**Background**

Glaziers, stone yards and panel workshops move heavy sheets between storage racks, pallets and machines. Few have a crane over every aisle. They need a battery-driven vacuum glass lifting cart that one person can run, walking or riding.

**Goals**

- Carry 600 kg. Sheets are smooth and dry, from 2,000 x 1,200 to 3,000 x 1,800 mm, gripped up to 100 mm off centre.
- Take sheets upright from racks, with their centres 800 to 2,100 mm high, or flat from stacks whose top is 150 mm or more above the floor. Nothing can reach under rack or stack.
- Turn a sheet from flat to upright and to any angle in its own plane. Tip it back 3° for travel.
- Lift at 80 mm/s and travel at 4 km/h, both laden.
- Move 25 sheets a shift to places 50 m away, then recharge overnight from a 230 V, 10 A socket.

**Constraints**

- The grip holds twice the rated load, as EN 13155 asks. The sheet stays held after a power loss or any single vacuum failure.
- No tipping at 125 % of rated load on a level floor, in any position the cart allows with a load.
- Unladen, it passes a doorway 1,100 mm wide and 2,300 mm high. Ready to travel, it is at most 3,100 mm long and weighs at most 1,600 kg.
- Dry, hard floors with slopes up to 2 %. Rider up to 120 kg.
- 100 carts a year, at no more than 14,000 euros each for parts and labour.
- The maker is a general machinery builder with cutting, forming, machining, welding and finishing in house. Local suppliers offer castings, forgings, extrusions, plastic and rubber mouldings, sheet forming, heat treatment and plating. Hydraulic, electric and truck components come from trade catalogues.

## Design

**What the sheet does to the cart**

Nothing may reach under the rack or stack, so the load hangs ahead of the front wheels. Legs running out under it would be the light answer, but they would need to reach about 1.2 m forward, straight into the pallet. I counterbalance instead.

With the sheet upright, the cups' ribs stand 1,008 mm ahead of the front axle. The tilt pivot is 760 ahead, and the cup centre lies 248 in front of it and 355 above. As the head tips, that centre swings on a radius of √(248² + 355²) = 433 mm, so the worst reach is 1,193 mm. The load moment is then 600 x 1.193 = 716 kg m.

Ballast belongs as far back as the length limit allows. Twelve plates stand beside the drive wheel and three bridges lie across them, 427 kg in all, about 1.47 m behind the front axle: 628 kg m. At the batteries' position, 0.75 m back, the same moment would take about 840 kg, and the cart would pass 1,600 kg. Batteries and drive unit add 90 x 0.75 + 47 x 1.43 = 135 kg m, and the rest of the chassis balances the carriage and head and supplies the margin. The ballast is 80 mm flame-cut plate. Castings would need patterns, and iron is 8 % lighter in the same space.

**Holding glass with half the vacuum gone**

A 300 mm cup sealing on 295 mm at -60 kPa pulls 0.0683 m² x 60,000 = 4.1 kN. Upright, only friction carries the sheet, and I assume 0.5. Four cups would hold 8.2 kN, only 1.4 times the load, and if one circuit failed, the two cups left would hold 4.1 kN against 5.9 and drop the sheet. So I use eight cups on two circuits that alternate across the frame. All eight hold 16.4 kN by friction, 2.8 times the load. One circuit holds 8.2 kN, 1.4 times.

Each circuit has its own pump, check valve, reservoir and bistable valve, which stays put when power goes. The arm's two lower tubes are the reservoirs, 52 x 72 mm inside and 612 long, 2.3 litres each. Pumps and valves ride in a box on the arm, so no vacuum hose climbs the mast. A two-way rotary union carries both circuits through the endless rotation.

The cups span 1,680 x 910 mm and fit the smallest sheet. Each gives 16 mm on a spring. Two outer wings can be bolted 150 mm further out for long sheets.

**Lifting high from a low mast**

A two-stage mast would reach the height, but it adds a second pair of rails and pushes the load further forward. I keep one stage and let the carriage stand above it on long roller plates. The top roller stops at 1,990 mm while the cup centre reaches 2,320. Lowered by 1,600, the centre is at 720. With the cups facing down, their lips stop 109 mm above the floor.

Gripped 100 mm off centre, the sheet's worst reach grows to 1,278 mm. The payload then bends the mast with 600 x 9.81 x 1.338 = 7.9 kN m; carriage and head bring it to about 9.6. Two 120 x 50 channels with 15 mm walls have a section modulus of 169,000 mm³, so they see 57 MPa; how far the rollers bend the flanges locally has still to be worked out. Rollers 240 mm apart take 9,600 / 0.24 / 2 = 20 kN each and are rated at 45.

A 50 mm cylinder with 800 stroke lifts through two leaf chains that double its travel. Load, carriage and head come to about 864 kg, so the piston pushes 17 kN at 86 bar before friction. The pump's 5 l/min gives 85 mm/s at the carriage. A relief valve set to 115 bar should stop the lift near 750 kg, below the tipping load with the mast plumb. That counts on friction: without any, 115 bar would lift about 890 kg and could tip the cart, so the valve must be set with weighed loads. The barrel is bought as honed tube, because the piston seal runs on its bore.

**The other movements**

*Tilt.* A 63/35 cylinder pulls on a 152 mm crank. Its lever is shortest at the ends, 105 mm: 2,155 mm² x 16 MPa x 0.105 = 3.6 kN m. With the sheet flat and gripped 100 mm off centre, the payload needs 600 x 9.81 x 0.455 = 2.7 kN m, and the head about 0.4 more. Between the ends the load's lever grows, but so does the crank's, up to 152 mm.

*Lean.* The mast hangs on trunnions 605 mm up, and a 50 mm cylinder pushes its foot 465 below them. It can give 14.6 kN m against about 9.6. Its 50 mm stroke sets the range, 2° forward and 4° back. With a sheet held, a switch forbids leaning forward of plumb; if the mast already stands there, it forbids raising and tilting too, until the mast is leaned back.

*Rotation.* A slewing drive with a self-locking worm gives 800 N m, which balances 600 kg held 136 mm off centre. A plain bearing with a hand brake would be cheaper, but the sheet could run away.

*Travel.* One steered, driven wheel stands under the ballast. At 160 N m on a 125 mm radius it pulls 1,280 N. Rolling at 2 % and climbing 2 % with about 2,150 kg, rider included, takes 840 N.

**Making a hundred a year**

Chassis, mast, arm and cup frame are laser-cut plate, sawn tube and channel, and turned bosses, welded and powder coated. Bearing bores that must line up are finished after welding, and shims take up the remaining scatter. Hoods and lid are vacuum-formed ABS, since injection moulds this large can't be repaid within the cost limit. Their screws pass through bushes in 10 mm holes, so the plastic can grow with heat. Drive unit, power pack, valves, slewing drive and the lean and tilt cylinders are catalogue items.

Two oil hoses and two cables climb beside the chains over pulleys of 60 mm radius. Spare loops and bows in the outer cups' hoses allow the wings to move.

**Order of building**

The welded chassis gets its front wheels first, then hydraulics, electrics, batteries and steering. The ballast goes in before anything overhangs. Then come mast, carriage, lift cylinder and chains, then head, vacuum box and cup frame, and last the covers and the rider's platform. For service, the hoods unscrew, the steering and trunnions have grease nipples, and the chain adjusters take up 55 mm of wear.

**Check against the brief**

- Payload 600 kg: met by the forces of lift, tilt and lean; arm, head and cup frame to be load tested. Off-centre grip: met, 136 mm.
- Sheet sizes: met, but tilting any of these sheets needs its long side across, or it can meet wheels or mast; the operating instructions must say so. Held flat, a sheet 1,800 mm deep that is gripped 100 mm off centre clears the front wheels by only 10 mm, a gap to be measured on the loaded cart.
- Heights: met, 720 to 2,320 mm upright and 109 mm flat.
- Flat to upright, any angle, tipped back: met, 90°, endless and 4°.
- Speeds: lift met at 85 mm/s by pump flow at 180 bar, and faster at the 98 it needs; travel met at 4 km/h by the drive's rating, with the carriage less than 200 mm up. An upright sheet 1,800 mm high then clears the floor by about 90 mm, if it is gripped at its centre and tipped back 4°; gripped higher up, it must be raised and travels at 1 km/h, which misses the target. The creep switch must sit 100 mm higher, for 200 + 100 = 300 mm of lift, once braking is proved there. It must also change to the other mast rail, and the roller plate on that side must lose its cam, which would strike it.
- Shift: to be tested. Per sheet I count 0.6 Ah for lift, 0.9 for tilt and 2.0 for travel. With the vacuum pumps that makes about 96 of 150 Ah. The 560 W charger should restore it overnight: 96 Ah x 28 V / 560 W = 5 hours plus the slower end of the charge, at about 3 A of the socket's 10.
- Grip: met on paper for a centred sheet, 2.8 times with eight cups and 1.4 with four. Held 100 mm off centre, the sheet also twists, and the farthest cup carries 0.89 kN of its 2.05: 2.3 times, or 2.1 at -55 kPa, where the alarm starts. With four cups it is 1.15 times. All this assumes 0.5, so friction to be tested on each material; where it is lower, the vacuum must be set deeper. After a power loss the valves stay put and the reservoirs hold; for how long is to be tested.
- Tipping: to be tested. I estimate 850 kg in the worst pose with the mast plumb, 1.4 times the load, and about 790 kg with the sheet 100 mm off centre. If that sheet is gripped with the mast already 2° forward, raising it, or tilting it up off a high stack, would add up to 47 mm of reach and leave about 750 kg, no margin; so the switch that forbids leaning forward forbids both too.
- Doorway: met with the cup frame turned on end and the carriage raised about 150 mm, so that the lower cups clear the floor: 910 mm wide and 2,063 high.
- Length: met, about 2,750 mm with the rider's platform folded and 3,030 with it down.
- Mass: to be weighed. My tally by assembly is about 1,430 kg, under the limit, and the tipping estimate rests on it. Cranes and tail lifts are chosen by the rating, and the tally leaves out the front brakes, so I rate the cart at the limit, 1,600 kg, until a weighing corrects it.
- Slopes: drive force met; braking missed until the front wheels have brakes; grip and braking to be tested. Rider: platform to be load tested.
- Cost: not costed; parts and labour have to be priced against the 14,000 euros before release. Plate ballast, formed covers, a single-stage mast and catalogue drives serve it.

The weak spot is the drive wheel. It alone brakes, and at full reach, with the sheet gripped at its centre, I estimate only 205 kg on it. Laden braking is therefore gentle, about 0.06 g, and the cart creeps at 1 km/h once the carriage is 200 mm up. Down a 2 % slope 0.04 g is left, 1.6 m from 4 km/h, and someone ahead could be struck: both front wheels need spring-applied brakes, their torque to be worked out so that a stop can't tip a raised sheet forward. Steering is heavy at a standstill, so the operator steers while rolling. The pull at the tiller is to be measured; if it is too much for one person, the cart needs power steering.

**Next**

The model below has neither the front brakes nor the raised creep switch yet.

1. Work out the front brakes and build them in, test braking and tipping, and weigh the cart.
2. Then raise the creep switch, and finish the sums and pass the tests left open above; no cart is released before all of this.

design.py (build123d, millimetres) builds the pieces and their assembly, and ends with product, the parts list, where each made piece names the folder of its shop programs. Its other words: bodies: what moves as one, the first standing still; joins: how the copies of a body hold; joints: a tree, each at 0 in the pose drawn; stops: copies that meet at the end of a range; loops: pins that close a linkage; couples: gears, screws, belts and cables; rolls: how it runs on the floor; springs: their two ends; cables: drawn only; order: each copy with the way it comes from, and how far; show: about six seconds of the product at work; along: threaded on before the wire is fixed; carries: the load of its use; yearly: how many are made in a year; spec: the ratings, loads, sizes and flows of such a product; drives: what moves each axis; tools: tool points with their payload. Part 1 of 6:

FILE: design.py
"""Counterbalanced vacuum sheet lifter with eight cups. x points rearward; the front axle is at x = 0."""
import math
from functools import cache

from build123d import *


# Legs and front wheels
WHEEL_D, WHEEL_W, WHEEL_HUB_D = 210, 75, 165
AXLE_Z = WHEEL_D / 2
AXLE_D, AXLE_SPIGOT = 35, 40  # for bearings 6207
WHEEL_BEARING_D, WHEEL_BEARING_W, WHEEL_BEARING_AT = 72, 17, (3, 46)  # from the hub's inner face
LEG_IN, LEG_OUT, LEG_T, LEG_COVER_T = 325, 425, 20, 5
LEG_LOW, LEG_TOP, LEG_NOSE, LEG_CHAMFER, LEG_END = 75, 255, -100, 60, 1080
WHEEL_IN = LEG_OUT - WHEEL_W
ARCH_R = 117
POST_T, POST_TOP, POST_BOSS_D, POST_BOSS_OUT, POST_SPIGOT, POST_RIB_T = 25, 665, 95, 35, 70, 20
TRUNNION_Z, TRUNNION_D, GREASE_WAY_D = 605, 40, 5
THRUST_T, TRUNNION_STOCK = 1.5, 1.5  # thrust washers, and what the line boring takes off a side
HINGE_SHIM_T, HINGE_PLAY = 3, 0.5  # a side, where mast and platform hang on the chassis: each pack is made up from 0 to 6 to suit the weldments
LEG_WINDOWS, LEG_WINDOW_SIZE = [(x, 165) for x in (820, 1020)], (170, 90, 30)  # behind the leg's cover
LEG_HOLE_AT, LEG_HOLE_D = (1000, 155), 10

# Body
BODY_HALF, BODY_FRONT, BODY_TOP, BODY_REAR, BODY_LOW = 415, 837, 930, 1630, 100
SIDE_T, SIDE_END, LID_END, CONSOLE_FOOT = 8, 1240, 1170, 1224
BODY_IN = BODY_HALF - SIDE_T
BUMPER_TOP, BUMPER_R = 285, 200
LID_NOTCH_X, LID_NOTCH_Z, LID_NOTCH_W = 983, 905, 20.5
NICHE_X, NICHE_Z, NICHE_BACK, NICHE_T = (885, 1065), (450, 810), 345, 3  # in the far side plate, for pendant, isolator and vacuum key switch
FRONT_BULKHEAD_T, REAR_BULKHEAD_X, REAR_BULKHEAD_T = 6, 1162, 8
MOTOR_WAY, MOTOR_WAY_SIZE, DECK_WAY, DECK_WAY_SIZE = (-100, 370), (150, 90, 30), (945, 0), (130, 380, 20)  # windows for hoses and cables
BAY_REAR = REAR_BULKHEAD_X + REAR_BULKHEAD_T
DECK_FRONT, DECK_T = 545, 6
BEAM_X, BEAM, BEAM_WALL = 595, 100, 6
WELL_HALF, WELL_T, WELL_TOP = 195, 8, 470
DRIVE_DECK_T, DRIVE_DECK_END, SHELF_T = 20, 1540, 10
CONSOLE_T, LID_T, HOOD_GAP = 5, 3.5, 1
COVER_HOLE, BUSH_FLANGE_T = 10, 1  # the covers grow with heat, round their screws' bushes
LID_TRAYS, LID_TRAY_SIZE, LID_TRAY_DEEP, LID_TRAY_SLOPE = [(1010, y) for y in (-270, 270)], 160, 25, 40
LID_SCREWS = [(x, y) for x in (868, 1148) for y in (-300, 300)]
STOP_BUTTON_AT, KEY_AT, METER_AT = (1085, 55), (1010, -232), (1010, -298)
TRAY_DRAINS = [(1052, y) for y in (-250, 250)]
INLET_AT, EARTH_AT = (900, 840), (215, 895)  # the charger's mains inlet in the far side plate, and the frame's earth screw
FRONT_HOOD_WALL, FRONT_HOOD_HALF, FRONT_HOOD_EDGE = 3.15, 385, 16
FRONT_HOOD_SCREWS = [(y, z) for y in (-399, 399) for z in (453, 875)]
REAR_HOOD_WALL, REAR_HOOD_TOP, REAR_HOOD_FALL, REAR_HOOD_LEAN, REAR_HOOD_EDGE = 3.1, 879, 2, 4.8, 25
REAR_HOOD_SCREWS = [(1290, y) for y in (-350, -120, 120, 350)] + [(1415, y) for y in (-360, 360)]
HOOD_TAB_Y, HOOD_TAB_W, HOOD_TAB_T, HOOD_TAB_SCREW = 150, 40, 6, 35  # hold the rear hood's lower edge
COLUMN_SLOT = 60
BALLAST_T, BALLAST_LAYERS, BALLAST_X, BALLAST_HALF, BALLAST_R = 80, 6, (1382, 1586), 387, 160  # beside the drive well, as far back as the hood allows
BRIDGE_LAYERS, BRIDGE_REAR = 3, 1570  # on both stacks, across the well behind the steering column
BALLAST_RODS = [(1415, 305), (1520, 260)]
PLATFORM_X, PLATFORM_Z, PLATFORM_HALF, PLATFORM_LONG, PLATFORM_T = 1645, 245, 300, 340, 4
PLATFORM_PIN_BACK, PLATFORM_PIN_D, PLATFORM_LUG_Y, PLATFORM_LUG_T, PLATFORM_RIB_T = 30, 16, 191, 12, 8
CATCH_Y, CATCH_Z, CATCH_D, CATCH_H = 90, 268, 32, 8  # two pot magnets keep the platform folded
PLATFORM_STRUT_AT, PLATFORM_STRUT_Y = ((14, 60), (-20, -115)), 230  # the gas spring's eyes on rib and lug, from the hinge
STUD_D, STUD_SPIGOT = 8, 12

# Batteries, hydraulics and electrics under the covers
BATTERY = (172, 485, 240)  # 12 V 150 Ah
BATTERY_SHELF_Z, BATTERY_SHELF_T, BATTERY_SHELF_X, STRAP_T = 545, 4, (628, 834), 3
SHELF_SCREWS = [(x, y) for x in (650, 812) for y in (-277, 277)]
STRAP_FOOT_X, STRAP_TAB, STRAP_W = BODY_FRONT - BATTERY[0] - 22, 24, 50
STRAP_SCREWS = [(0, z + BATTERY[2] + STRAP_TAB) for z in (LEG_TOP, BATTERY_SHELF_Z)]
BATTERY_CABLE_WAY, BATTERY_CABLE_HOLE = (300, 760), 60
PANEL_AT, PANEL_SIZE, PANEL_T = (-60, 665), (640, 410), 8
PANEL_SCREWS = [(y, z) for y in (-365, 245) for z in (510, 845)]
PANEL_UNITS = {  # middle (y, z) and the screws' offsets
    "controller": ((-100, 570), [(y, z) for y in (-82, 82) for z in (-58, 58)]),
    "charger": ((-290, 670), [(y, z) for y in (-50, 50) for z in (-112, 112)]),
    "main contactor": ((-155, 780), [(-46, 0), (46, 0)]),
    "pump contactor": ((100, 550), [(-38, 0), (38, 0)]),
    "fuse": ((-15, 778), [(-48, 0), (48, 0)]),
    "fuse block": ((-15, 838), [(-48, 0), (48, 0)]),
    "plug": ((150, 760), [(-40, -17.5), (-40, 17.5)]),
    "horn": ((110, 670), [(0, -50)]),
    "timer": ((200, 610), [(-30, 0), (30, 0)]),
}
PACK_Y, PACK_Z, PACK_SCREW = 230, 550, 40
VALVE_Y, VALVE_Z, VALVE_SCREW, SPOOL_Y, LEVER_AT = -62, 805, 45, 22, (1090, 875)
PENDANT_AT, PENDANT_SIZE, PENDANT_MAGNETS = (1020, 740), (70, 270, 50), [(0, -40), (0, -135), (0, -230)]
RELEASE_SPAN, RELEASE_COLLAR, PENDANT_KEY_PITCH = 220, 10, 34
ISOLATOR_AT, ISOLATOR_DEEP, ISOLATOR_STUD, VACUUM_KEY_AT = (935, 660), 40, 14, (935, 550)

# Drive and steering
STEER_X = 1430
DRIVE_WHEEL_D, DRIVE_WHEEL_W, DRIVE_CROWN_R, DRIVE_MOTOR_Z, DRIVE_TOP = 250, 80, 200, 335, 430
STEER_FLANGE_T, STEER_FLANGE_D, STEER_SCREW_R, STEER_FINGER, STOP_PEG_D, STOP_PEG_R = 15, 170, 70, 30, 25, 118
STEER_BEARING_BORE, STEER_BEARING_D, STEER_BEARING_T, STEER_BEARING_Z = 50, 90, 21.75, (462, 570)  # 30210
STEER_HOUSING_D, STEER_HOUSING_FLANGE, STEER_HOUSING_SCREW_R = 110, 174, 68
STEER_PILOT_D, STEER_PILOT_H, STEER_ACCESS_D = 30, 6, 20  # the drive unit's pilot, and the holes by which its screws go in
STEER_HOUSING_TOP, STEER_NIPPLE_Z, STEER_NIPPLE_ANGLE = 573, 530, 22.5
CAP_SEAL, CAP_TOP, CAP_SPIGOT = (45, 62, 8), 599, 5  # the lip seal in the cap over the upper bearing
COLUMN_D, COLUMN_WALL, COLUMN_Z, COLUMN_BOLTS, COLUMN_WINDOW_Z = 50, 5, (605, 912), (625, 665), 740
COLLAR_D, COLLAR_H = 100, 31
TILLER_X, TILLER_Z, TILLER_LEAN, TILLER_SWING = 1442, 965, 15, 60
TILLER_W, TILLER_T, TILLER_LONG, TILLER_WEB, TILLER_PIN_D, TILLER_LUG_T = 62, 4, 235, 44, 16, 10
TILLER_LUG_Y = TILLER_W / 2 - TILLER_T - 3.5 - TILLER_LUG_T  # leaves room for a 3 mm washer
TILLER_BOLTS, TILLER_NECK_V, GRIP_LEAN, GRIP_HALF, GRIP_S = (185, 215), -22, 18, 210, 242
TILLER_KEYS, TILLER_KEY_SIZE, HORN_BUTTON_AT, HORN_BUTTON_D = [(y, s) for s in (185, 215) for y in (-17, 17)], (28, 24, 4), (16, 105), 14  # across and along the pod
TILLER_TAIL, TILLER_SWITCH_AT, TILLER_DRIVES = 48, (-23, -33), (10, 50)  # the brake is released between these angles of the tiller
STRUT_LOW, STRUT_HIGH = (30, -25), (-22, 149)  # the gas spring's eyes, across and along the tiller

# Mast
RAIL_DEEP, RAIL_FLANGE, RAIL_WALL, RAIL_OUT, RAIL_LOW, RAIL_TOP = 120, 50, 15, 300, 100, 2045
MAST_X = RAIL_DEEP / 2
FOOT_T, TIE_T, FOOT_TIE_TOP, MID_TIE_Z, TIE_H = 20, 15, 195, 1100, 80
TOP_TIE_X, TOP_TIE_Z, RAIL_CAP_T = 207, 2004, 10
RAIL_CAP_SCREWS = (-52.5, 52.5)
GUARD_LOW, GUARD_TOP, GUARD_HALF, GUARD_T = 535, 1915, 296, 6
GUARD_ANGLE, GUARD_ANGLE_T, GUARD_SCREW_Y, GUARD_HOLE, GUARD_PITCH, GUARD_ROWS = 30, 3, 280, 11, 330, 5
LEAN_PIN_X, LEAN_PIN_Z, LEAN_PIN_D, LEAN_LUG_T = (190, 540), 140, 25, 12
LIMIT_Y, LIMIT_Z, CREEP_Z, SWITCH_TAB_T = 233, 1960, 300, 6
PLUMB_AT, PLUMB_SCREW = (200, 140), 24  # the inclination switch on the foot tie

# Lift cylinder, chains and hose pulleys
LIFT = 1600
RAM_X, RAM_D, RAM_Z = 55, 40, (1075, 2075)
BARREL_D, BARREL_Z = 60, (160, 1105)
BARREL_BORE, BARREL_FIT, BARREL_RA = 50, "H8", 0.3  # honed from end to end: the piston seal runs on it
BARREL_TUBE = f"honed cylinder tube {BARREL_D} x {BARREL_BORE} {BARREL_FIT}, Ra {BARREL_RA} max, E355+SR to EN 10305-1"
CYLINDER_HEAD_D, CYLINDER_HEAD_H, GLAND_THREAD, GLAND_LAND, GLAND_FLANGE_H = 75, 58, 60, 56, 12
CYLINDER_HEAD_Z = BARREL_Z[1] - 10
BREATHER_Z = 13  # from the cylinder head's lower end: vents the room above the piston, and no seal passes it
LEAD_IN, LEAD_IN_ANGLE = 5, 15  # for the seals, as ISO 5597
PORT_FLAT_Y, PORT_FLAT_W = 26, 32  # the oil port's sealing face, as ISO 1179-1
BRACKET_Z, BRACKET_T, LIFT_PORT_Z = 1070, 20, 130
SHEAVE_Z, SHEAVE_AXLE_D, RAM_HEAD, RAM_SOCKET = 2110, 30, 60, 35
CHAIN_Y, CHAIN_R, CHAIN_D, SHEAVE_W = 85, 46, 15, 30
CHAIN_PITCH, CHAIN_PITCHES = 15.875, 85  # leaf chain BL534
HOSE_Y, HOSE_GRIP_X, HOSE_SLOT = (41, 59), 48, (36, 18)  # the grips lie this far behind the ram
HOSE_D, HEAD_CABLE_D = 10, 8  # the tilt hoses bend to R25 and the head's cables to R40
PULLEY_R, PULLEY_RIM_R, PULLEY_W, PULLEY_GROOVE = 60, 72, 39, 12
HOSE_SLOT_Y = sum(HOSE_Y) / 2
HOSE_MOUTH, HOSE_EYE = 14, 28  # a hose slips into its slot from the side, and its crimped end passes the eye

# Carriage and arm, at the top of the lift
PLATE_X, PLATE_T, PLATE_HALF, PLATE_LOW, PLATE_TOP = -60, 20, 350, 1920, 2350
PLATE_BACK = PLATE_X + PLATE_T
ROLLER_PLATE_Y, ROLLER_PLATE_T, ROLLER_PLATE_REAR = 223, 20, 108
ROLLER_Z, ROLLER_D, ROLLER_W, ROLLER_BORE, ROLLER_Y = (1750, 1990), 89.5, 26, 40, 249
STUB_END, SHIM_T, FOOT_GAP = 281, 1, 4
PIN_SHIM_T = 1.5  # behind the circlips of the lean, tilt and pivot pins, picked to suit the weldment
CHAIN_BAR_Z, CHAIN_BAR_T, HOSE_WAY_Z = 1765, 20, 2040
ARM_Y, ARM_T, ARM_TOP, ARM_SHOULDER, ARM_NOSE_R = 96, 12, 2325, -250, 45
TANK_H, TANK_W, TANK_WALL, TANK_Y, TANK_FRONT, TANK_CAP_T = 80, 60, 4, 85, -672, 6
TANK_TOP = PLATE_LOW + TANK_H
TANK_PORT, PORT_BOSS_D, PORT_BOSS_H = (-180, 75), 22, 10
PIVOT_X, PIVOT_Z, PIVOT_D, PIVOT_TUBE_D, PIVOT_BOSS_D, PIVOT_BOSS_OUT = -760, 1965, 35, 60, 70, 12
TILT_PIN_AT, TILT_PIN_D, TILT_LUG_Y, TILT_LUG_T = (-100, 2290), 30, 18, 15
CRANK = (72, 134)  # from the pivot to the rod's pin

# Vacuum box
BOX_X, BOX_Z, BOX_W, BOX_H, BOX_DEEP, BOX_T, BOX_LID_T, BOSS_H = -305, 2200, 172, 380, 160, 4, 1.5, 15
BOX_Y = ARM_Y + ARM_T + BOSS_H
BOX_SCREWS = [(x, y) for x in (-73, 73) for y in (-158, 18)]
BOX_LID_SCREWS = [(x, y) for x in (-60, 60) for y in (-175, 175)]
PUMPS, FILTERS, VACUUM_VALVES = [(-44, -112), (44, -112)], [(-40, -30), (40, -30)], [(-40, 22), (40, 22)]
PUMP_SCREW, FILTER_SCREW, VACUUM_VALVE_SCREW = 42, 24, 20
BOARD_AT, BOARD_SIZE, BOARD_HOLES, BOARD_T, STANDOFF_H = (0, 108), (160, 104), (150, 94), 1.6, 10
PLUGS = {  # the middle of each keyed plug on the relay board
    "supply": (14, -42), "control": (-14, -44), "far pump": (-61, -44), "near pump": (61, -44), "far valve": (-43, -44), "near valve": (42, -44),
    "far switch": (14, 44), "near switch": (26, 44), "far cup switch": (54, 44), "near cup switch": (66, 44), "beacon": (40, 24), "slewing motor": (14, -20),
}
CELL_AT = (-45, 30)  # the holder of the beacon's 9 V cell, 6LR61
BLOCK_X, BLOCK_Y, BLOCK_SIZE, TANK_GALLERY_Y, CUP_GALLERY_Y = -235, 212, (130, 120, 35), 15, 45
BLOCK_CHECK, BLOCK_DROP, BLOCK_SWITCH, BLOCK_GAUGE = -45, -10, -28, 47  # along x from the block's middle
BLOCK_SCREWS = [(-52, -CUP_GALLERY_Y), (-52, CUP_GALLERY_Y), (6, 0)]
BEACON_AT, LEAD_WAY = (-345, 152), (-368, BLOCK_Y)
G14, G14_PITCH, G38 = 13.16, 1.337, 16.66  # pipe threads G1/4 and G3/8, ISO 228

# Head and cup frame
FACE_X, FACE_T, HUB_Z = -817, 15, 2320
SLEW_D, SLEW_H, SLEW_BORE, SLEW_SCREW_R, HUB_T = 200, 66, 100, 75, 12
SLEW_RING_D, SLEW_SEAT, SLEW_PLAY = 176, 2, 0.1  # housing and ring each sit this deep in a milled pilot
UNION_D, UNION_PORT, UNION_SCREW, FACE_WAY, HUB_WAY_Y = 92, 14, 38, (46, 18), 38  # the rotary union in the drive's bore, and the ways for its ports
FRAME_X, FRAME_RAIL, FRAME_TUBE = -925, 60, 50
FRAME_RAIL_WALL, FRAME_WALL = 4, 3
FRAME_RAIL_Z, FRAME_RAIL_HALF, STRUT_Y, LOCK_Y, UPRIGHT_HALF = 128, 600, 420, 547, 450
CUP_Y, CUP_Z = (230, 690), 305
SLIDER_SEATS = (LOCK_Y, LOCK_Y - 150)
SLIDER_IN, SLIDER_X = 300, FRAME_X + (FRAME_RAIL - FRAME_TUBE) / 2 - FRAME_RAIL_WALL
CLAMP_T, CLAMP_LONG, CLAMP_BOLT, CUP_PIN = 4, 120, 42, 30
CLAMP_PLAY, CLAMP_HOLE_PLAY = 1.4, 2  # over the coated tube, and on its holes for guide and pin
CLAMP_HALF = (FRAME_TUBE + CLAMP_PLAY) / 2 + CLAMP_T
CUP_D, DISC_D, DISC_T, PAD_BASE, PAD_RIB, PAD_LIP, CUP_RIBS, CUP_PORT = 300, 280, 12, 7, 11, 19, 8, 70
STEM_D, GUIDE_D, GUIDE_FLANGE, CUP_SPRING, CUP_TRAVEL = 20, 25, 2, 29, 16
CUP_WIRE, CUP_SPRING_D, CUP_SPRING_FREE = 2, 30, 42
FRAME_FRONT = FRAME_X - FRAME_TUBE / 2
DISC_X = FRAME_FRONT - CLAMP_T - GUIDE_FLANGE - CUP_SPRING
MANIFOLD_SCREW = 58
SLACK_Y, SLACK_Z, SLACK_HALF, SLACK_R = 490, 100, 62, 60  # a loop in the hose to each upper outer cup, for the wing's wide setting
BOW_OUT, BOW_Z, BOW_R = 40, (70, 130), 50  # and a bow in the hose to each lower one

# Standard parts
CAP_HEADS = {3: 5.5, 4: 7, 5: 8.5, 6: 10, 8: 13, 10: 16, 12: 18, 16: 24}  # ISO 4762
BUTTON_HEADS = {4: (7.6, 2.2), 5: (9.5, 2.75), 6: (10.5, 3.3)}  # ISO 7380
HEXAGONS = {6: (10, 4, 5.2, 7), 8: (13, 5.3, 6.8, 9.2), 10: (16, 6.4, 8.4, 11.4), 12: (18, 7.5, 10.8, 14.4), 16: (24, 10, 14.8, 19.6)}  # flats; head, nut and lock nut heights
CIRCLIPS = {8: (0.8, 7.6, 3.2, 1.5), 16: (1, 15.2, 3.7, 2.2), 25: (1.2, 23.9, 4.4, 3), 30: (1.5, 28.6, 5, 3.5), 35: (1.5, 33, 5.6, 3.9), 40: (1.75, 37.5, 6, 4.4)}  # DIN 471: thickness, groove, lug, back
GROOVE_W = {8: 0.9, 16: 1.1, 25: 1.3, 30: 1.6, 35: 1.6, 40: 1.85}
UNDERSIZE = 0.03  # of a reamer for a pressed dowel

# The cylinders are bought to length, so that their own ends stop lean and tilt
LEAN_CYLINDER = dict(bore=50, rod=30, tube=60, closed=333, stroke=50, pin=25, eye_w=30, neck=29, base=22, front=264, gland=73)
TILT_CYLINDER = dict(bore=63, rod=35, tube=75, closed=618, stroke=216, pin=30, eye_w=35, neck=34, base=28, front=479, gland=67)

UP, DOWN, NEAR, FAR, FRONT, REAR = (0, 0, 1), (0, 0, -1), (0, -1, 0), (0, 1, 0), (-1, 0, 0), (1, 0, 0)
ON, UNDER = (Align.CENTER, Align.CENTER, Align.MIN), (Align.CENTER, Align.CENTER, Align.MAX)
CUT = Mode.SUBTRACT

TILLER = Pos(TILLER_X, 0, TILLER_Z) * Rot(0, TILLER_LEAN, 0)
CRANK_AT = (PIVOT_X + CRANK[0], PIVOT_Z + CRANK[1])
TILT_SPAN, LEAN_SPAN, STRUT_SPAN = math.dist(TILT_PIN_AT, CRANK_AT), LEAN_PIN_X[1] - LEAN_PIN_X[0], math.dist(STRUT_LOW, STRUT_HIGH)


def sin(degrees):
    return math.sin(math.radians(degrees))


def cos(degrees):
    return math.cos(math.radians(degrees))


def tan(degrees):
    return math.tan(math.radians(degrees))


def ring_of(radius, count, first):
    return [(radius * cos(first + 360 * k / count), radius * sin(first + 360 * k / count)) for k in range(count)]


def outline(corners):
    """A closed outline through (x, y) corners; a third number is the radius of that corner."""
    runs = []
    for a, b, c in zip(corners[-1:] + corners[:-1], corners, corners[1:] + corners[:1]):
        point, radius = Vector(*b[:2]), b[2] if len(b) > 2 else 0
        back, on = (Vector(*a[:2]) - point).normalized(), (Vector(*c[:2]) - point).normalized()
        half = back.get_angle(on) / 2
        runs.append([point + back * (radius / tan(half)), point + (back + on).normalized() * (radius / sin(half) - radius), point + on * (radius / tan(half))] if radius else [point])
    with BuildSketch() as sketch:
        with BuildLine():
            for run, following in zip(runs, runs[1:] + runs[:1]):
                if len(run) == 3:
                    ThreePointArc(*run)
                if (run[-1] - following[0]).length > 1e-6:
                    Line(run[-1], following[0])
        make_face()
    return sketch.sketch


def inset(corners, by):
    """The corners of an anticlockwise outline, set in."""
    moved = []
    for a, b, c in zip(corners[-1:] + corners[:-1], corners, corners[1:] + corners[:1]):
        u, v = Vector(b[0] - a[0], b[1] - a[1]).normalized(), Vector(c[0] - b[0], c[1] - b[1]).normalized()
        inward = Vector(-u.Y - v.Y, u.X + v.X) / (1 + u.dot(v))
        moved.append((b[0] + by * inward.X, b[1] + by * inward.Y, b[2] - math.copysign(by, u.cross(v).Z) if len(b) > 2 else 0))
    return moved


def folded(line, thickness, radius):
    """The section of bent sheet: one face follows the line, the metal lies on its left, and each bend has that inside radius."""
    ways = [Vector(b[0] - a[0], b[1] - a[1]).normalized() for a, b in zip(line, line[1:])]
    face, back = [], []
    for point, u, v in zip(line, ways[:1] + ways, ways + ways[-1:]):
        left, turn = Vector(-u.Y - v.Y, u.X + v.X) * (thickness / (1 + u.dot(v))), u.cross(v).Z
        face.append((*point, 0 if abs(turn) < 1e-9 else radius + thickness * (turn > 0)))
        back.append((point[0] + left.X, point[1] + left.Y, 0 if abs(turn) < 1e-9 else radius + thickness * (turn < 0)))
    return outline(face + back[::-1])


def half_section(corners):
    """The half section of a turned piece, through (diameter, z) corners; a third number is the chamfer of that corner."""
    points, corners = [], [(c[0] / 2, *c[1:]) for c in corners]
    for a, b, c in zip(corners[-1:] + corners[:-1], corners, corners[1:] + corners[:1]):
        point = Vector(*b[:2])
        points += [point + (Vector(*other[:2]) - point).normalized() * b[2] for other in (a, c)] if len(b) > 2 else [point]
    return Plane.XZ * outline([(p.X, p.Y) for p in points])


def groove(shaft, z, way=1):
    """Corners of a circlip groove whose side next to the held piece lies at z, on a shaft that runs toward +z."""
    d, size = CIRCLIPS[round(shaft)][1], GROOVE_W[round(shaft)]
    low, high = sorted((z, z + way * size))
    return [(shaft, low), (d, low), (d, high), (shaft, high)]


def holes(places, diameter):
    """A sketch of circles at these places, for the caller to cut as holes."""
    with BuildSketch() as sketch:
        with Locations(*places):
            Circle(diameter / 2)
    return sketch.sketch


def at(x, y, z, way=UP, side=None):
    """A place whose z axis points that way, and its x axis to that side."""
    return Location(Plane((x, y, z), x_dir=side or (FAR if abs(way[0]) > 0.9 else REAR), z_dir=way))


def outward(x, y, z):
    """Near and far places on either side of the middle, each pointing away from it."""
    return [at(x, -y, z, NEAR), at(x, y, z, FAR)]


def upright(y, thickness, x=0, z=0):
    """Near and far places of a plate drawn in side view, whose inner face is y from the middle."""
    return [at(x, -y, z, NEAR), at(x, y + thickness, z, NEAR)]


# ---------------------------------------------------------------- Chassis

def make_leg_plate():
    with BuildPart() as plate:
        with BuildSketch():
            add(outline([(LEG_NOSE, 70), (-80, 55), (80, 55), (130, LEG_LOW), (REAR_BULKHEAD_X, LEG_LOW), (REAR_BULKHEAD_X, LEG_TOP), (LEG_NOSE + LEG_CHAMFER, LEG_TOP, 10), (LEG_NOSE, LEG_TOP - LEG_CHAMFER)]))
            add(holes([(0, AXLE_Z)], AXLE_SPIGOT + 0.4), mode=CUT)
            with Locations(*LEG_WINDOWS):
                RectangleRounded(*LEG_WINDOW_SIZE, mode=CUT)
        extrude(amount=LEG_T)
    return plate.part


def make_near_leg_cover():
    """Top and outer side of the leg, with the wheel arch; its nose is bent down as the wheel's guard."""
    wide, high, t, nose = LEG_OUT - LEG_IN - LEG_T, LEG_TOP - LEG_LOW, LEG_COVER_T, LEG_NOSE + LEG_CHAMFER
    with BuildPart() as cover:
        with BuildSketch(Plane.YZ.offset(nose + 15)):
            add(folded([(0, 0), (-wide, 0), (-wide, -high)], t, t))
        extrude(amount=LEG_END - nose - 15)
        with BuildSketch(Plane.XZ):
            with Locations((0, AXLE_Z - LEG_TOP)):
                Circle(ARCH_R)
                Polygon((0, 0), (0, -40), (ARCH_R + 16, -40), (ARCH_R, 0), align=None)
            add(holes([(LEG_HOLE_AT[0], LEG_HOLE_AT[1] - LEG_TOP)], LEG_HOLE_D))
        extrude(amount=wide, mode=CUT)
        with BuildSketch(Plane.XZ):
            add(folded([(nose + 15, 0), (nose, 0), (LEG_NOSE, -LEG_CHAMFER)], t, t))
        extrude(amount=wide - 2 * t)
    return cover.part


def make_far_leg_cover():
    with BuildPart() as cover:
        add(mirror(make_near_leg_cover(), Plane.XZ, mode=Mode.PRIVATE))
    return cover.part


def make_mast_post():
    with BuildPart() as post:
        with BuildSketch():
            add(outline([(-68, LEG_TOP - TRUNNION_Z), (80, LEG_TOP - TRUNNION_Z), (66, POST_TOP - TRUNNION_Z, 10), (-65, POST_TOP - TRUNNION_Z, 10)]))
            Circle(POST_SPIGOT / 2 + 0.2, mode=CUT)
        extrude(amount=POST_T)
        with Locations(at(0, POST_TOP - TRUNNION_Z, POST_T / 2, NEAR)):
            Cylinder(3, 8, align=ON, mode=CUT)  # M6 for the grease nipple
            Cylinder(GREASE_WAY_D / 2, POST_TOP - TRUNNION_Z, align=ON, mode=CUT)
    return post.part


def make_post_rib():
    high = TRUNNION_Z - POST_BOSS_D / 2 - LEG_TOP
    with BuildPart() as rib:
        extrude(outline([(0, 0), (POST_BOSS_OUT + 5, 0), (POST_BOSS_OUT - 8, high), (0, high)]), amount=POST_RIB_T, dir=UP)
    return rib.part


def post_boss_blank(stock):
    """With that much a side left in the bore, which is finished in line after welding."""
    bore = TRUNNION_D + 4 - 2 * stock  # H7 seat of a wrapped bush
    with BuildPart() as boss:
        revolve(half_section([(bore, -POST_T, 1 + stock), (POST_SPIGOT, -POST_T, 1), (POST_SPIGOT, 0), (POST_BOSS_D, 0), (POST_BOSS_D, POST_BOSS_OUT, 2), (bore, POST_BOSS_OUT, 1 + stock)]), Axis.Z)
    return boss.part


def make_post_boss():
    with BuildPart() as boss:
        add(post_boss_blank(0))
        with Locations(at(0, 0, -POST_T / 2, REAR)):
            Cylinder(GREASE_WAY_D / 2, POST_SPIGOT, align=ON, mode=CUT)
    return boss.part


def make_stub_axle():
    shoulder = WHEEL_IN + WHEEL_BEARING_AT[0] - LEG_IN - LEG_T
    clip = shoulder + WHEEL_BEARING_AT[1] - WHEEL_BEARING_AT[0] + WHEEL_BEARING_W
    with BuildPart() as axle:
        revolve(half_section([(0, -LEG_T + 5), (AXLE_SPIGOT, -LEG_T + 5, 1), (AXLE_SPIGOT, 0), (45, 0), (45, shoulder), (AXLE_D, shoulder), *groove(AXLE_D, clip), (AXLE_D, clip + 6, 1), (0, clip + 6)]), Axis.Z)
    return axle.part


def make_hub_cap():
    """Pressed into the hub's bore until it meets the outer bearing's ring, which it keeps in."""
    spigot, deep = WHEEL_BEARING_D + 0.06, WHEEL_W - WHEEL_BEARING_AT[1] - WHEEL_BEARING_W
    with BuildPart() as cap:
        revolve(half_section([(64, -deep, 0.5), (spigot, -deep, 0.8), (spigot, 0.5), (130, 0.5), (130, 3), (118, 7), (76, 7), (56, 12), (0, 12), (0, 2), (64, 2)]), Axis.Z)
    return cap.part


def make_cross_beam():
    with BuildPart() as beam:
        extrude(tube_section(BEAM, BEAM, BEAM_WALL), amount=LEG_IN, both=True)
    return beam.part


def tube_section(w, h, wall):
    with BuildSketch() as section:
        RectangleRounded(w, h, 2 * wall)
        RectangleRounded(w - 2 * wall, h - 2 * wall, wall, mode=CUT)
    return section.sketch


def make_lean_lug():
    foot = BEAM_X - LEAN_PIN_X[1]
    with BuildPart() as lug:
        with BuildSketch():
            add(outline([(foot, -38), (foot, 38), (-27, 24, 20), (-27, -24, 20)]))
            Circle(LEAN_PIN_D / 2, mode=CUT)
        extrude(amount=LEAN_LUG_T)
    return lug.part


def make_deck():
    with BuildPart() as deck:
        with BuildSketch():
            add(outline([(DECK_FRONT, -LEG_IN), (REAR_BULKHEAD_X, -LEG_IN), (REAR_BULKHEAD_X, LEG_IN), (DECK_FRONT, LEG_IN)]))
            with Locations(DECK_WAY):
                RectangleRounded(*DECK_WAY_SIZE, mode=CUT)
            add(holes(SHELF_SCREWS + [(STRAP_FOOT_X, 0)], 6), mode=CUT)
        extrude(amount=DECK_T)
    return deck.part


def make_front_bulkhead():
    t = FRONT_BULKHEAD_T
    with BuildPart() as wall:
        with BuildSketch(Plane.YZ):
            add(folded([(LEG_TOP, 0), (BODY_TOP, 0), (BODY_TOP, 48)], t, t))
        extrude(amount=BODY_IN, both=True)
        with BuildSketch():
            add(holes(FRONT_HOOD_SCREWS, 5))
            add(holes(PANEL_SCREWS + STRAP_SCREWS + [EARTH_AT], 6))
            add(holes([BATTERY_CABLE_WAY], BATTERY_CABLE_HOLE))
        extrude(amount=t, mode=CUT)
        with BuildSketch(Plane.XZ.offset(-BODY_TOP)):
            add(holes([(y, x - BODY_FRONT) for x, y in LID_SCREWS[:2]], 5))
        extrude(amount=t, mode=CUT)
    return wall.part


def make_side_plate():
    with BuildPart() as plate:
        with BuildSketch():
            add(outline([(BODY_FRONT, LEG_TOP), (LEG_END, LEG_TOP), (LEG_END, BODY_LOW), (SIDE_END, BODY_LOW), (SIDE_END, REAR_HOOD_TOP), (CONSOLE_FOOT, REAR_HOOD_TOP), (LID_END, BODY_TOP, 10), (BODY_FRONT, BODY_TOP)]))
            with Locations((LID_NOTCH_X, BODY_TOP)):
                SlotCenterToCenter(2 * (BODY_TOP - LID_NOTCH_Z), LID_NOTCH_W, rotation=90, mode=CUT)  # for a finger, to lift the lid
        extrude(amount=SIDE_T)
    return plate.part


def make_far_side_plate():
    with BuildPart() as plate:
        add(make_side_plate())
        with BuildSketch():
            add(holes([INLET_AT], 22.5))
            add(outline([(NICHE_X[i], NICHE_Z[k], 8) for i, k in ((0, 0), (1, 0), (1, 1), (0, 1))]))
        extrude(amount=SIDE_T, mode=CUT)
    return plate.part


PENDANT_LEAD_Y = NICHE_BACK + PENDANT_SIZE[2] / 2


def make_niche():
    """Floor, back and roof in one, welded behind the side plate's window: nothing in it stands proud of the body."""
    (front, rear), (low, high) = NICHE_X, NICHE_Z
    with BuildPart() as niche:
        with BuildSketch(Plane.YZ.offset(front)):
            add(folded([(BODY_IN, low), (NICHE_BACK, low), (NICHE_BACK, high), (BODY_IN, high)], NICHE_T, NICHE_T))
        extrude(amount=rear - front)
        with BuildSketch(Plane.XZ.offset(-NICHE_BACK)):
            add(holes([ISOLATOR_AT], 52.5))
            add(holes([VACUUM_KEY_AT], 22.5))
        extrude(amount=NICHE_T, mode=CUT)
        with Locations((PENDANT_AT[0], PENDANT_LEAD_Y, high)):
            Cylinder(20.5 / 2, NICHE_T, align=ON, mode=CUT)  # for the gland of the pendant's lead
    return niche.part


def make_niche_end():
    low, high, back = NICHE_Z[0] - NICHE_T, NICHE_Z[1] + NICHE_T, NICHE_BACK - NICHE_T
    with BuildPart() as end:
        extrude(outline([(BODY_IN, low), (BODY_IN, high), (back, high, 2 * NICHE_T), (back, low, 2 * NICHE_T)]), amount=NICHE_T, dir=UP)
    return end.part


def make_rear_bulkhead():
    """Carries the drive deck and the power pack; the tongue holds the hand valve."""
    top, tongue = 600, VALVE_Z + 50
    with BuildPart() as wall:
        with BuildSketch():
            add(outline([(-BODY_IN, BODY_LOW), (BODY_IN, BODY_LOW), (BODY_IN, top), (VALVE_Y + 80, top, 20), (VALVE_Y + 80, tongue, 15), (VALVE_Y - 80, tongue, 15), (VALVE_Y - 80, top, 20), (-BODY_IN, top)]))
            add(holes([(PACK_Y + k * PACK_SCREW, PACK_Z) for k in (-1, 1)], 11), mode=CUT)
            add(holes([(VALVE_Y + k * VALVE_SCREW, VALVE_Z) for k in (-1, 1)], 9), mode=CUT)
            with Locations(MOTOR_WAY):
                RectangleRounded(*MOTOR_WAY_SIZE, mode=CUT)
        extrude(amount=REAR_BULKHEAD_T)
    return wall.part


def make_well_wall():
    with BuildPart() as wall:
        extrude(outline([(BAY_REAR, BODY_LOW), (BODY_REAR - SIDE_T, BODY_LOW), (BODY_REAR - SIDE_T, BUMPER_TOP - 5), (DRIVE_DECK_END, WELL_TOP), (BAY_REAR, WELL_TOP)]), amount=WELL_T, dir=UP)
    return wall.part


FLANGE_SCREWS = ring_of(STEER_SCREW_R, 4, 0)  # with the tiller straight, each stands under an access hole


def make_drive_deck():
    half = WELL_HALF + WELL_T
    with BuildPart() as deck:
        with BuildSketch():
            add(outline([(BAY_REAR - STEER_X, -half), (DRIVE_DECK_END - STEER_X, -half), (DRIVE_DECK_END - STEER_X, half), (BAY_REAR - STEER_X, half)]))
            Circle(STEER_HOUSING_D / 2 + 0.2, mode=CUT)
            add(holes(ring_of(STEER_HOUSING_SCREW_R, 4, 45), 12), mode=CUT)
            add(holes(FLANGE_SCREWS, STEER_ACCESS_D), mode=CUT)
        extrude(amount=DRIVE_DECK_T)
    return deck.part


def make_stop_peg():
    with BuildPart() as peg:
        Box(STOP_PEG_D, STOP_PEG_D, WELL_TOP - DRIVE_TOP - 2, align=UNDER)
    return peg.part


def make_ballast_shelf():
    rear, inner = BODY_REAR - SIDE_T, WELL_HALF + WELL_T
    with BuildPart() as shelf:
        with BuildSketch():
            add(outline([(BAY_REAR, inner), (rear, inner), (rear, BODY_IN, BUMPER_R - SIDE_T), (BAY_REAR, BODY_IN)]))
            add(holes(BALLAST_RODS, 18), mode=CUT)
        extrude(amount=SHELF_T)
    return shelf.part


def make_ballast_plate():
    (front, rear), inner = BALLAST_X, WELL_HALF + WELL_T + 9
    with BuildPart() as plate:
        with BuildSketch():
            add(outline([(front, inner, 10), (rear, inner, 10), (rear, BALLAST_HALF, BALLAST_R), (front, BALLAST_HALF, 10)]))
            add(holes(BALLAST_RODS, 18), mode=CUT)
        extrude(amount=BALLAST_T)
    return plate.part


RODS = [(x, s * y) for s in (-1, 1) for x, y in BALLAST_RODS]


def make_ballast_bridge():
    """Its notch leaves the steering column, its cables and the drive unit's screws free."""
    front, notch = BALLAST_X[0], STEER_X + STEER_SCREW_R + 15
    far = [(BRIDGE_REAR, BALLAST_HALF, BALLAST_R), (front, BALLAST_HALF, 10), (front, 110, 10), (notch, 90, 60)]
    with BuildPart() as plate:
        with BuildSketch():
            add(outline(far + [(x, -y, r) for x, y, r in far[::-1]]))
            add(holes(RODS, 18), mode=CUT)
        extrude(amount=BALLAST_T)
    return plate.part


def make_bumper():
    long = BODY_REAR - SIDE_END
    with BuildPart() as bumper:
        with BuildSketch(Plane.XZ.offset(-BUMPER_TOP)):
            add(folded([(-BODY_HALF, long), (-BODY_HALF, 0), (BODY_HALF, 0), (BODY_HALF, long)], SIDE_T, BUMPER_R - SIDE_T))
        extrude(amount=BUMPER_TOP - LEG_LOW)
        with BuildSketch(Plane.YZ):
            Polygon((LEG_LOW, long - 80), (BODY_LOW, long - 45), (BODY_LOW, long), (LEG_LOW, long), align=None)
        extrude(amount=BODY_HALF, both=True, mode=CUT)
        with BuildSketch():
            add(holes([(-CATCH_Y, CATCH_Z), (CATCH_Y, CATCH_Z)], 6))
        extrude(amount=SIDE_T, mode=CUT)
    return bumper.part


HOOD_TAB_Z = BUMPER_TOP + (SIDE_T - 2 - REAR_HOOD_WALL) / tan(REAR_HOOD_LEAN)  # where the hood's inside passes the bumper's
HOOD_TABS = [at(BODY_REAR - SIDE_T, y, HOOD_TAB_Z, FRONT, UP) for y in (-HOOD_TAB_Y, HOOD_TAB_Y)]
HOOD_TAB_HOLE = Rot(0, -REAR_HOOD_LEAN, 0) * at(HOOD_TAB_SCREW, 0, 0, DOWN)


def make_hood_tab():
    long = HOOD_TAB_SCREW + 16
    with BuildPart() as tab:
        with BuildSketch(Plane.XZ):
            add(folded([(-75, 0), (0, 0), (long * cos(REAR_HOOD_LEAN), long * sin(REAR_HOOD_LEAN))], HOOD_TAB_T, HOOD_TAB_T))
        extrude(amount=HOOD_TAB_W / 2, both=True)
        with Locations(HOOD_TAB_HOLE):
            Cylinder(2.5, HOOD_TAB_T, align=UNDER, mode=CUT)
    return tab.part


def hood_top(x):
    """Height of the rear hood's top."""
    return REAR_HOOD_TOP - (x - SIDE_END) * tan(REAR_HOOD_FALL)


def make_console_back():
    """Closes the step behind the lid, and runs on under the rear hood, where its tongue covers the column's slot."""
    ledge, tip = hood_top(CONSOLE_FOOT) - REAR_HOOD_WALL - BODY_TOP, REAR_HOOD_SCREWS[-1][0] + 14
    tongue = STEER_X - COLUMN_D / 2 - 6 - SIDE_END
    with BuildPart() as back:
        with BuildSketch(Plane.XZ):
            add(folded([(tip - LID_END, hood_top(tip) - REAR_HOOD_WALL - BODY_TOP), (CONSOLE_FOOT - LID_END, ledge), (0, 0), (-45, 0)], CONSOLE_T, CONSOLE_T))
        extrude(amount=BODY_IN, both=True)
        with BuildSketch(Plane((SIDE_END - LID_END, 0, REAR_HOOD_TOP - BODY_TOP), x_dir=(cos(REAR_HOOD_FALL), 0, -sin(REAR_HOOD_FALL)), z_dir=(sin(REAR_HOOD_FALL), 0, cos(REAR_HOOD_FALL)))):
            far = [(tongue, 55), (75, 55, 10), (75, 335, 10), (200, 335), (200, 376), (-1, 376), (-1, 420), (220, 420)]
            add(outline(far + [(x, -y, *r) for x, y, *r in far[::-1]]))
            add(holes([(x - SIDE_END, y) for x, y in REAR_HOOD_SCREWS], 5))
        extrude(amount=-10, mode=CUT)
        with BuildSketch():
            add(holes([(x - LID_END, y) for x, y in LID_SCREWS[2:]], 5))
        extrude(amount=-CONSOLE_T, mode=CUT)
    return back.part


def make_platform_lug():
    """The platform's tread meets its front edge when folded, and lies on its top edge when down."""
    root, seat = BODY_REAR - PLATFORM_X - PLATFORM_PIN_BACK, PLATFORM_PIN_BACK - PLATFORM_T
    with BuildPart() as lug:
        with BuildSketch():
            add(outline([(root, -135), (root + 42, -135), (55, -5, 10), (55, seat, 4), (-seat, seat, seat + 3), (-seat, -45, 6), (root, -45)]))
            Circle(PLATFORM_PIN_D / 2, mode=CUT)
            add(holes(PLATFORM_STRUT_AT[1:], STUD_SPIGOT), mode=CUT)
        extrude(amount=PLATFORM_LUG_T)
    return lug.part


def make_platform():
    t, deep = PLATFORM_T, 60
    with BuildPart() as tread:
        with BuildSketch(Plane.XZ.offset(25)):
            add(folded([(-PLATFORM_HALF, deep), (-PLATFORM_HALF, 0), (PLATFORM_HALF, 0), (PLATFORM_HALF, deep)], t, t))
        extrude(amount=-PLATFORM_LONG - 25)
        with BuildSketch(Plane.YZ):
            Polygon((-25, 30), (PLATFORM_LONG - 70, deep), (PLATFORM_LONG, 20), (PLATFORM_LONG, deep + 5), (-25, deep + 5), align=None)
        extrude(amount=PLATFORM_HALF, both=True, mode=CUT)
        with Locations((-CATCH_Y, 5, 0), (CATCH_Y, 5, 0)):
            Box(CATCH_D + 8, 40, t, align=(Align.CENTER, Align.MAX, Align.MIN), mode=CUT)  # the tail swings past the magnets
    return tread.part


def make_platform_rib():
    tread = PLATFORM_T - PLATFORM_PIN_BACK
    with BuildPart() as rib:
        with BuildSketch():
            add(outline([(tread, -25), (25, -25, 22), (32, PLATFORM_STRUT_AT[0][1], 100), (25, PLATFORM_LONG - 80, 20), (tread + 10, PLATFORM_LONG - 10), (tread, PLATFORM_LONG - 10)]))
            Circle(PLATFORM_PIN_D / 2, mode=CUT)
            add(holes(PLATFORM_STRUT_AT[:1], STUD_SPIGOT), mode=CUT)
        extrude(amount=PLATFORM_RIB_T)
    return rib.part


def clipped_pin(size, half, play=0.05):
    """A pin with a circlip groove outside each lug, about its middle."""
    d, end = size - play, half + GROOVE_W[size] + 4
    with BuildPart() as pin:
        revolve(half_section([(0, -end), (d, -end, 1), *groove(d, -half, -1), *groove(d, half), (d, end, 1), (0, end)]), Axis.Z)
    return pin.part


PLATFORM_RIB_Y = PLATFORM_LUG_Y + PLATFORM_LUG_T + HINGE_SHIM_T + HINGE_PLAY
PLATFORM_SHIM_Y = (PLATFORM_LUG_Y + PLATFORM_LUG_T, PLATFORM_LUG_Y - HINGE_SHIM_T)  # shims that find no room between lug and rib go behind the inner circlip
PLATFORM_PIN_Y = (PLATFORM_SHIM_Y[1] + PLATFORM_RIB_Y + PLATFORM_RIB_T) / 2
PLATFORM_CLIP_Y = PLATFORM_PIN_Y - PLATFORM_SHIM_Y[1] + 0.2
LEAN_LUG_Y = LEAN_CYLINDER["eye_w"] / 2 + 0.5
LEAN_SHIM_Y, TILT_SHIM_Y, PIVOT_SHIM_Y = LEAN_LUG_Y + LEAN_LUG_T + 0.1, TILT_LUG_Y + TILT_LUG_T + 0.1, ARM_Y + ARM_T + PIVOT_BOSS_OUT + 0.1
LEAN_CLIP_Y, TILT_CLIP_Y, PIVOT_CLIP_Y = (y + PIN_SHIM_T + 0.1 for y in (LEAN_SHIM_Y, TILT_SHIM_Y, PIVOT_SHIM_Y))
TILLER_CLIP_Y, SHEAVE_CLIP_Y, STUD_CLIP_Y = TILLER_W / 2 + 0.2, CHAIN_Y + SHEAVE_W / 2 + 0.4, PLATFORM_STRUT_Y + 4
RIB_FACE_Y, LUG_FACE_Y = PLATFORM_RIB_Y + PLATFORM_RIB_T, PLATFORM_LUG_Y + PLATFORM_LUG_T


def make_platform_pin():
    return clipped_pin(PLATFORM_PIN_D, PLATFORM_CLIP_Y, 0.2)


def spring_stud(face):
    """Welded into a plate whose face lies that far from the middle; it carries an eye of the platform's gas spring."""
    d, spigot, shoulder, clip = STUD_D - 0.1, STUD_SPIGOT - 0.2, PLATFORM_STRUT_Y - 4 - face, STUD_CLIP_Y - face
    with BuildPart() as stud:
        revolve(half_section([(0, -5), (spigot, -5, 0.5), (spigot, 0), (15, 0), (15, shoulder, 0.5), (d, shoulder), *groove(d, clip), (d, clip + 3, 0.5), (0, clip + 3)]), Axis.Z)
    return stud.part


def make_rib_stud():
    return spring_stud(RIB_FACE_Y)


def make_lug_stud():
    return spring_stud(LUG_FACE_Y)


def make_lean_pin():
    return clipped_pin(LEAN_PIN_D, LEAN_CLIP_Y)

# ---------------------------------------------------------------- Covers, in ABS: the shop can't draw steel this deep

@cache
def front_hood_body(wall):
    """The hood's skin, set in by wall: a sloped front with a round shoulder, and a skirt that flares out to the legs."""
    side = [(900, 200), (900, 936), (626, 872, 85), (560, 345, 120), (494, 200)]
    with BuildPart() as body:
        with BuildSketch(Plane.XZ):
            add(outline(inset(side, wall)))
        extrude(amount=500, both=True)
        for x, half in ((470, FRONT_HOOD_HALF - 13), (910, FRONT_HOOD_HALF + 2.5)):
            with BuildSketch(Plane.YZ.offset(x)):
                add(outline(inset([(half + 56, 150), (half, 335, 120), (half, 1000), (-half, 1000), (-half, 335, 120), (-half - 56, 150)], wall)))
        loft(ruled=True, mode=Mode.INTERSECT)
        front = [face for face in body.faces() if abs(face.normal_at().Y) < 1e-3 and face.center().X < 850 and face.center().Z > 210]
        fillet([edge for face in front for edge in face.edges() if abs(edge.center().Y) > 300], FRONT_HOOD_EDGE - wall)
        with Locations(at(BODY_FRONT - FRONT_HOOD_WALL + wall, 0, 600, REAR)):
            Box(960, 900, 100, align=ON)  # flange
        fillet(max(body.faces().filter_by(Axis.X), key=lambda face: len(face.inner_wires())).inner_wires()[0].edges(), 5 + wall)
    return body.part


def make_front_hood():
    middle, high = (LEG_TOP + BODY_TOP) / 2, BODY_TOP - LEG_TOP - 2 * HOOD_GAP
    with BuildPart() as hood:
        add(front_hood_body(0))
        add(front_hood_body(FRONT_HOOD_WALL), mode=CUT)
        with Locations((BODY_FRONT - 250, 0, middle)):
            Box(500, 2 * BODY_HALF, high, mode=Mode.INTERSECT)
        with BuildSketch(Plane.YZ.offset(BODY_FRONT)):
            add(holes(FRONT_HOOD_SCREWS, COVER_HOLE))
        extrude(amount=-FRONT_HOOD_WALL, mode=CUT)
    return hood.part


@cache
def rear_hood_body(wall):
    """The hood's skin, set in by wall: round corners over the bumper, a leaning back and a rounded top edge."""
    with BuildPart() as body:
        for z in (BUMPER_TOP - 80, BODY_TOP):
            rear = BODY_REAR - 2 - (z - BUMPER_TOP) * tan(REAR_HOOD_LEAN)
            front_half, rear_half = (BODY_HALF - (x - SIDE_END) * tan(1.5) for x in (1150, rear))
            with BuildSketch(Plane.XY.offset(z)):
                add(outline(inset([(1150, -front_half), (rear, -rear_half, BUMPER_R - 10), (rear, rear_half, BUMPER_R - 10), (1150, front_half)], wall)))
        loft(ruled=True)
        split(bisect_by=Plane((SIDE_END, 0, REAR_HOOD_TOP - wall), z_dir=(sin(REAR_HOOD_FALL), 0, cos(REAR_HOOD_FALL))), keep=Keep.BOTTOM)
        fillet([edge for edge in body.faces().sort_by(Axis.Z)[-1].edges() if edge.center().X > 1170], REAR_HOOD_EDGE - wall)
    return body.part


REAR_HOOD_PLANE = Plane((SIDE_END, 0, REAR_HOOD_TOP), x_dir=(cos(REAR_HOOD_FALL), 0, -sin(REAR_HOOD_FALL)), z_dir=(sin(REAR_HOOD_FALL), 0, cos(REAR_HOOD_FALL)))


def make_rear_hood():
    with BuildPart() as hood:
        add(rear_hood_body(0))
        add(rear_hood_body(REAR_HOOD_WALL), mode=CUT)
        with Locations((SIDE_END + HOOD_GAP + 250, 0, BUMPER_TOP + HOOD_GAP)):
            Box(500, 900, 700, align=ON, mode=Mode.INTERSECT)
        with BuildSketch(REAR_HOOD_PLANE.offset(1)):
            add(holes([(x - SIDE_END, y) for x, y in REAR_HOOD_SCREWS], COVER_HOLE))
        extrude(amount=-10, mode=CUT)
        with Locations(*[tab * HOOD_TAB_HOLE for tab in HOOD_TABS]):
            Cylinder(COVER_HOLE / 2, 20, mode=CUT)
        with BuildSketch(Plane((SIDE_END, 0, REAR_HOOD_TOP + 1))):
            SlotCenterToCenter(2 * (STEER_X - SIDE_END), COLUMN_SLOT)  # the hood slides on past the steering column
        extrude(amount=-20, mode=CUT)
    return hood.part


@cache
def lid_body(wall):
    """A block whose top is the lid's face, set in by wall, with its two trays."""
    spread = 0.55 * wall
    with BuildPart() as tray:
        with BuildSketch(Plane.XY.offset(LID_T - LID_TRAY_DEEP - wall)):
            RectangleRounded(LID_TRAY_SIZE + 2 * spread, LID_TRAY_SIZE + 2 * spread, 45 + spread)
        extrude(amount=LID_TRAY_DEEP + 10, taper=-LID_TRAY_SLOPE)
        fillet(tray.edges().group_by(Axis.Z)[0], 28 + wall / 2)
    with BuildPart() as body:
        with Locations(((BODY_FRONT + LID_END) / 2, 0, LID_T - wall)):
            Box(LID_END - BODY_FRONT + 60, 2 * BODY_HALF + 60, 50, align=UNDER)
        with Locations(*LID_TRAYS):
            add(tray.part, mode=CUT)
        fillet([edge for rim in body.faces().sort_by(Axis.Z)[-1].inner_wires() for edge in rim.edges()], 12 - wall)
    return body.part


LEVER_WINDOW = (50, 136)


def make_lid():
    with BuildPart() as lid:
        add(lid_body(0))
        add(lid_body(LID_T), mode=CUT)
        with Locations(((BODY_FRONT + LID_END) / 2, 0, 0)):
            Box(LID_END - BODY_FRONT, 2 * BODY_HALF, 80, mode=Mode.INTERSECT)
        with BuildSketch():
            add(holes(LID_SCREWS, COVER_HOLE))
            add(holes([STOP_BUTTON_AT, KEY_AT, *TRAY_DRAINS], 22.5))
            add(holes([METER_AT], 52.5))
            with Locations((LEVER_AT[0], VALVE_Y)):
                RectangleRounded(*LEVER_WINDOW, 12)
        extrude(amount=40, both=True, mode=CUT)
    return lid.part


HOOD_BUSH_H = (FRONT_HOOD_WALL + REAR_HOOD_WALL) / 2


def cover_bush(wall):
    """The screw clamps this bush on the steel, and its flange keeps the cover down."""
    top = wall + BUSH_FLANGE_T
    with BuildPart() as bush:
        revolve(half_section([(5.3, 0), (8, 0, 0.3), (8, wall), (15, wall), (15, top, 0.3), (5.3, top)]), Axis.Z)
    return bush.part


def make_hood_bush():
    return cover_bush(HOOD_BUSH_H)


def make_lid_bush():
    return cover_bush(LID_T)


# ---------------------------------------------------------------- Battery rack and electrical panel

def make_battery_shelf():
    half, high, t = BATTERY[1] / 2 + 8, BATTERY_SHELF_Z - LEG_TOP, BATTERY_SHELF_T
    with BuildPart() as shelf:
        with BuildSketch(Plane.YZ.offset(BATTERY_SHELF_X[0])):
            add(folded([(-half - 44, 0), (-half, 0), (-half, high - t), (half, high - t), (half, 0), (half + 44, 0)], t, t))
        extrude(amount=BATTERY_SHELF_X[1] - BATTERY_SHELF_X[0])
        with BuildSketch():
            add(holes(SHELF_SCREWS + [(STRAP_FOOT_X, 0)], 7))
        extrude(amount=high, mode=CUT)
    return shelf.part


def make_battery_strap():
    deep, _, high = BATTERY
    with BuildPart() as strap:
        with BuildSketch(Plane.XZ):
            add(folded([(-deep - 36, 0), (-deep, 0), (-deep, high), (0, high), (0, high + STRAP_TAB + 14)], STRAP_T, STRAP_T))
        extrude(amount=STRAP_W / 2, both=True)
        with Locations((STRAP_FOOT_X - BODY_FRONT, 0, 0), at(0, 0, high + STRAP_TAB, FRONT)):
            Cylinder(3.5, STRAP_T, align=ON, mode=CUT)
    return strap.part


def unit_screws(*names):
    return [(PANEL_UNITS[name][0][0] + y, PANEL_UNITS[name][0][1] + z) for name in names for y, z in PANEL_UNITS[name][1]]


def make_electrical_panel():
    with BuildPart() as panel:
        with BuildSketch():
            with Locations(PANEL_AT):
                RectangleRounded(*PANEL_SIZE, 8)
            add(holes(PANEL_SCREWS, 6.6), mode=CUT)
            add(holes(STRAP_SCREWS, 12), mode=CUT)
            add(holes(unit_screws(*PANEL_UNITS), 5), mode=CUT)
        extrude(amount=PANEL_T)
    return panel.part


# ---------------------------------------------------------------- Steering and tiller

def make_steering_flange():
    """Bolted on the drive unit; its finger meets the stop pegs."""
    with BuildPart() as flange:
        with BuildSketch():
            Circle(STEER_FLANGE_D / 2)
            with Locations((-STOP_PEG_R + 10, 0)):
                RectangleRounded(60, STEER_FINGER, 4)
            Circle(STEER_BEARING_BORE / 2 + 0.2, mode=CUT)
            add(holes(FLANGE_SCREWS, 13.5), mode=CUT)
        extrude(amount=STEER_FLANGE_T)
    return flange.part


def make_steering_spindle():
    """Slides up through both cones by hand, so that its nut can set them; its pilot centres the drive unit."""
    seat, (low, high), collar = STEER_BEARING_BORE - 0.03, STEER_BEARING_Z, DRIVE_TOP + STEER_FLANGE_T  # f6: the load turns with the cones
    stub, top, pilot, tip = COLUMN_D - 2 * COLUMN_WALL - 0.4, COLUMN_BOLTS[1] + 22, STEER_PILOT_D - 0.1, DRIVE_TOP - STEER_PILOT_H
    land, land_top = CAP_SEAL[0], COLUMN_Z[0] - 2  # for the cap's seal; water in the column runs out above it
    with BuildPart() as spindle:
        revolve(half_section([(0, tip), (pilot, tip, 1), (pilot, DRIVE_TOP + 5), (seat, DRIVE_TOP + 5, 1), (seat, collar), (65, collar), (65, low, 1.5), (seat, low), (seat, high - 4), (47.6, high - 4), (47.6, high),
                              (50, high), (50, high + 16, 1.2), (land, high + 16), (land, land_top, 1.5), (stub, land_top), (stub, top, 1.5), (0, top)]), Axis.Z)  # thread M50 x 1.5 above the upper seat
        with Locations(*[at(0, 0, z, FAR) for z in COLUMN_BOLTS]):
            Cylinder(5.1, seat, mode=CUT)
    return spindle.part


STEER_NIPPLE = Rot(0, 0, STEER_NIPPLE_ANGLE) * at(STEER_HOUSING_D / 2, 0, STEER_NIPPLE_Z, REAR)
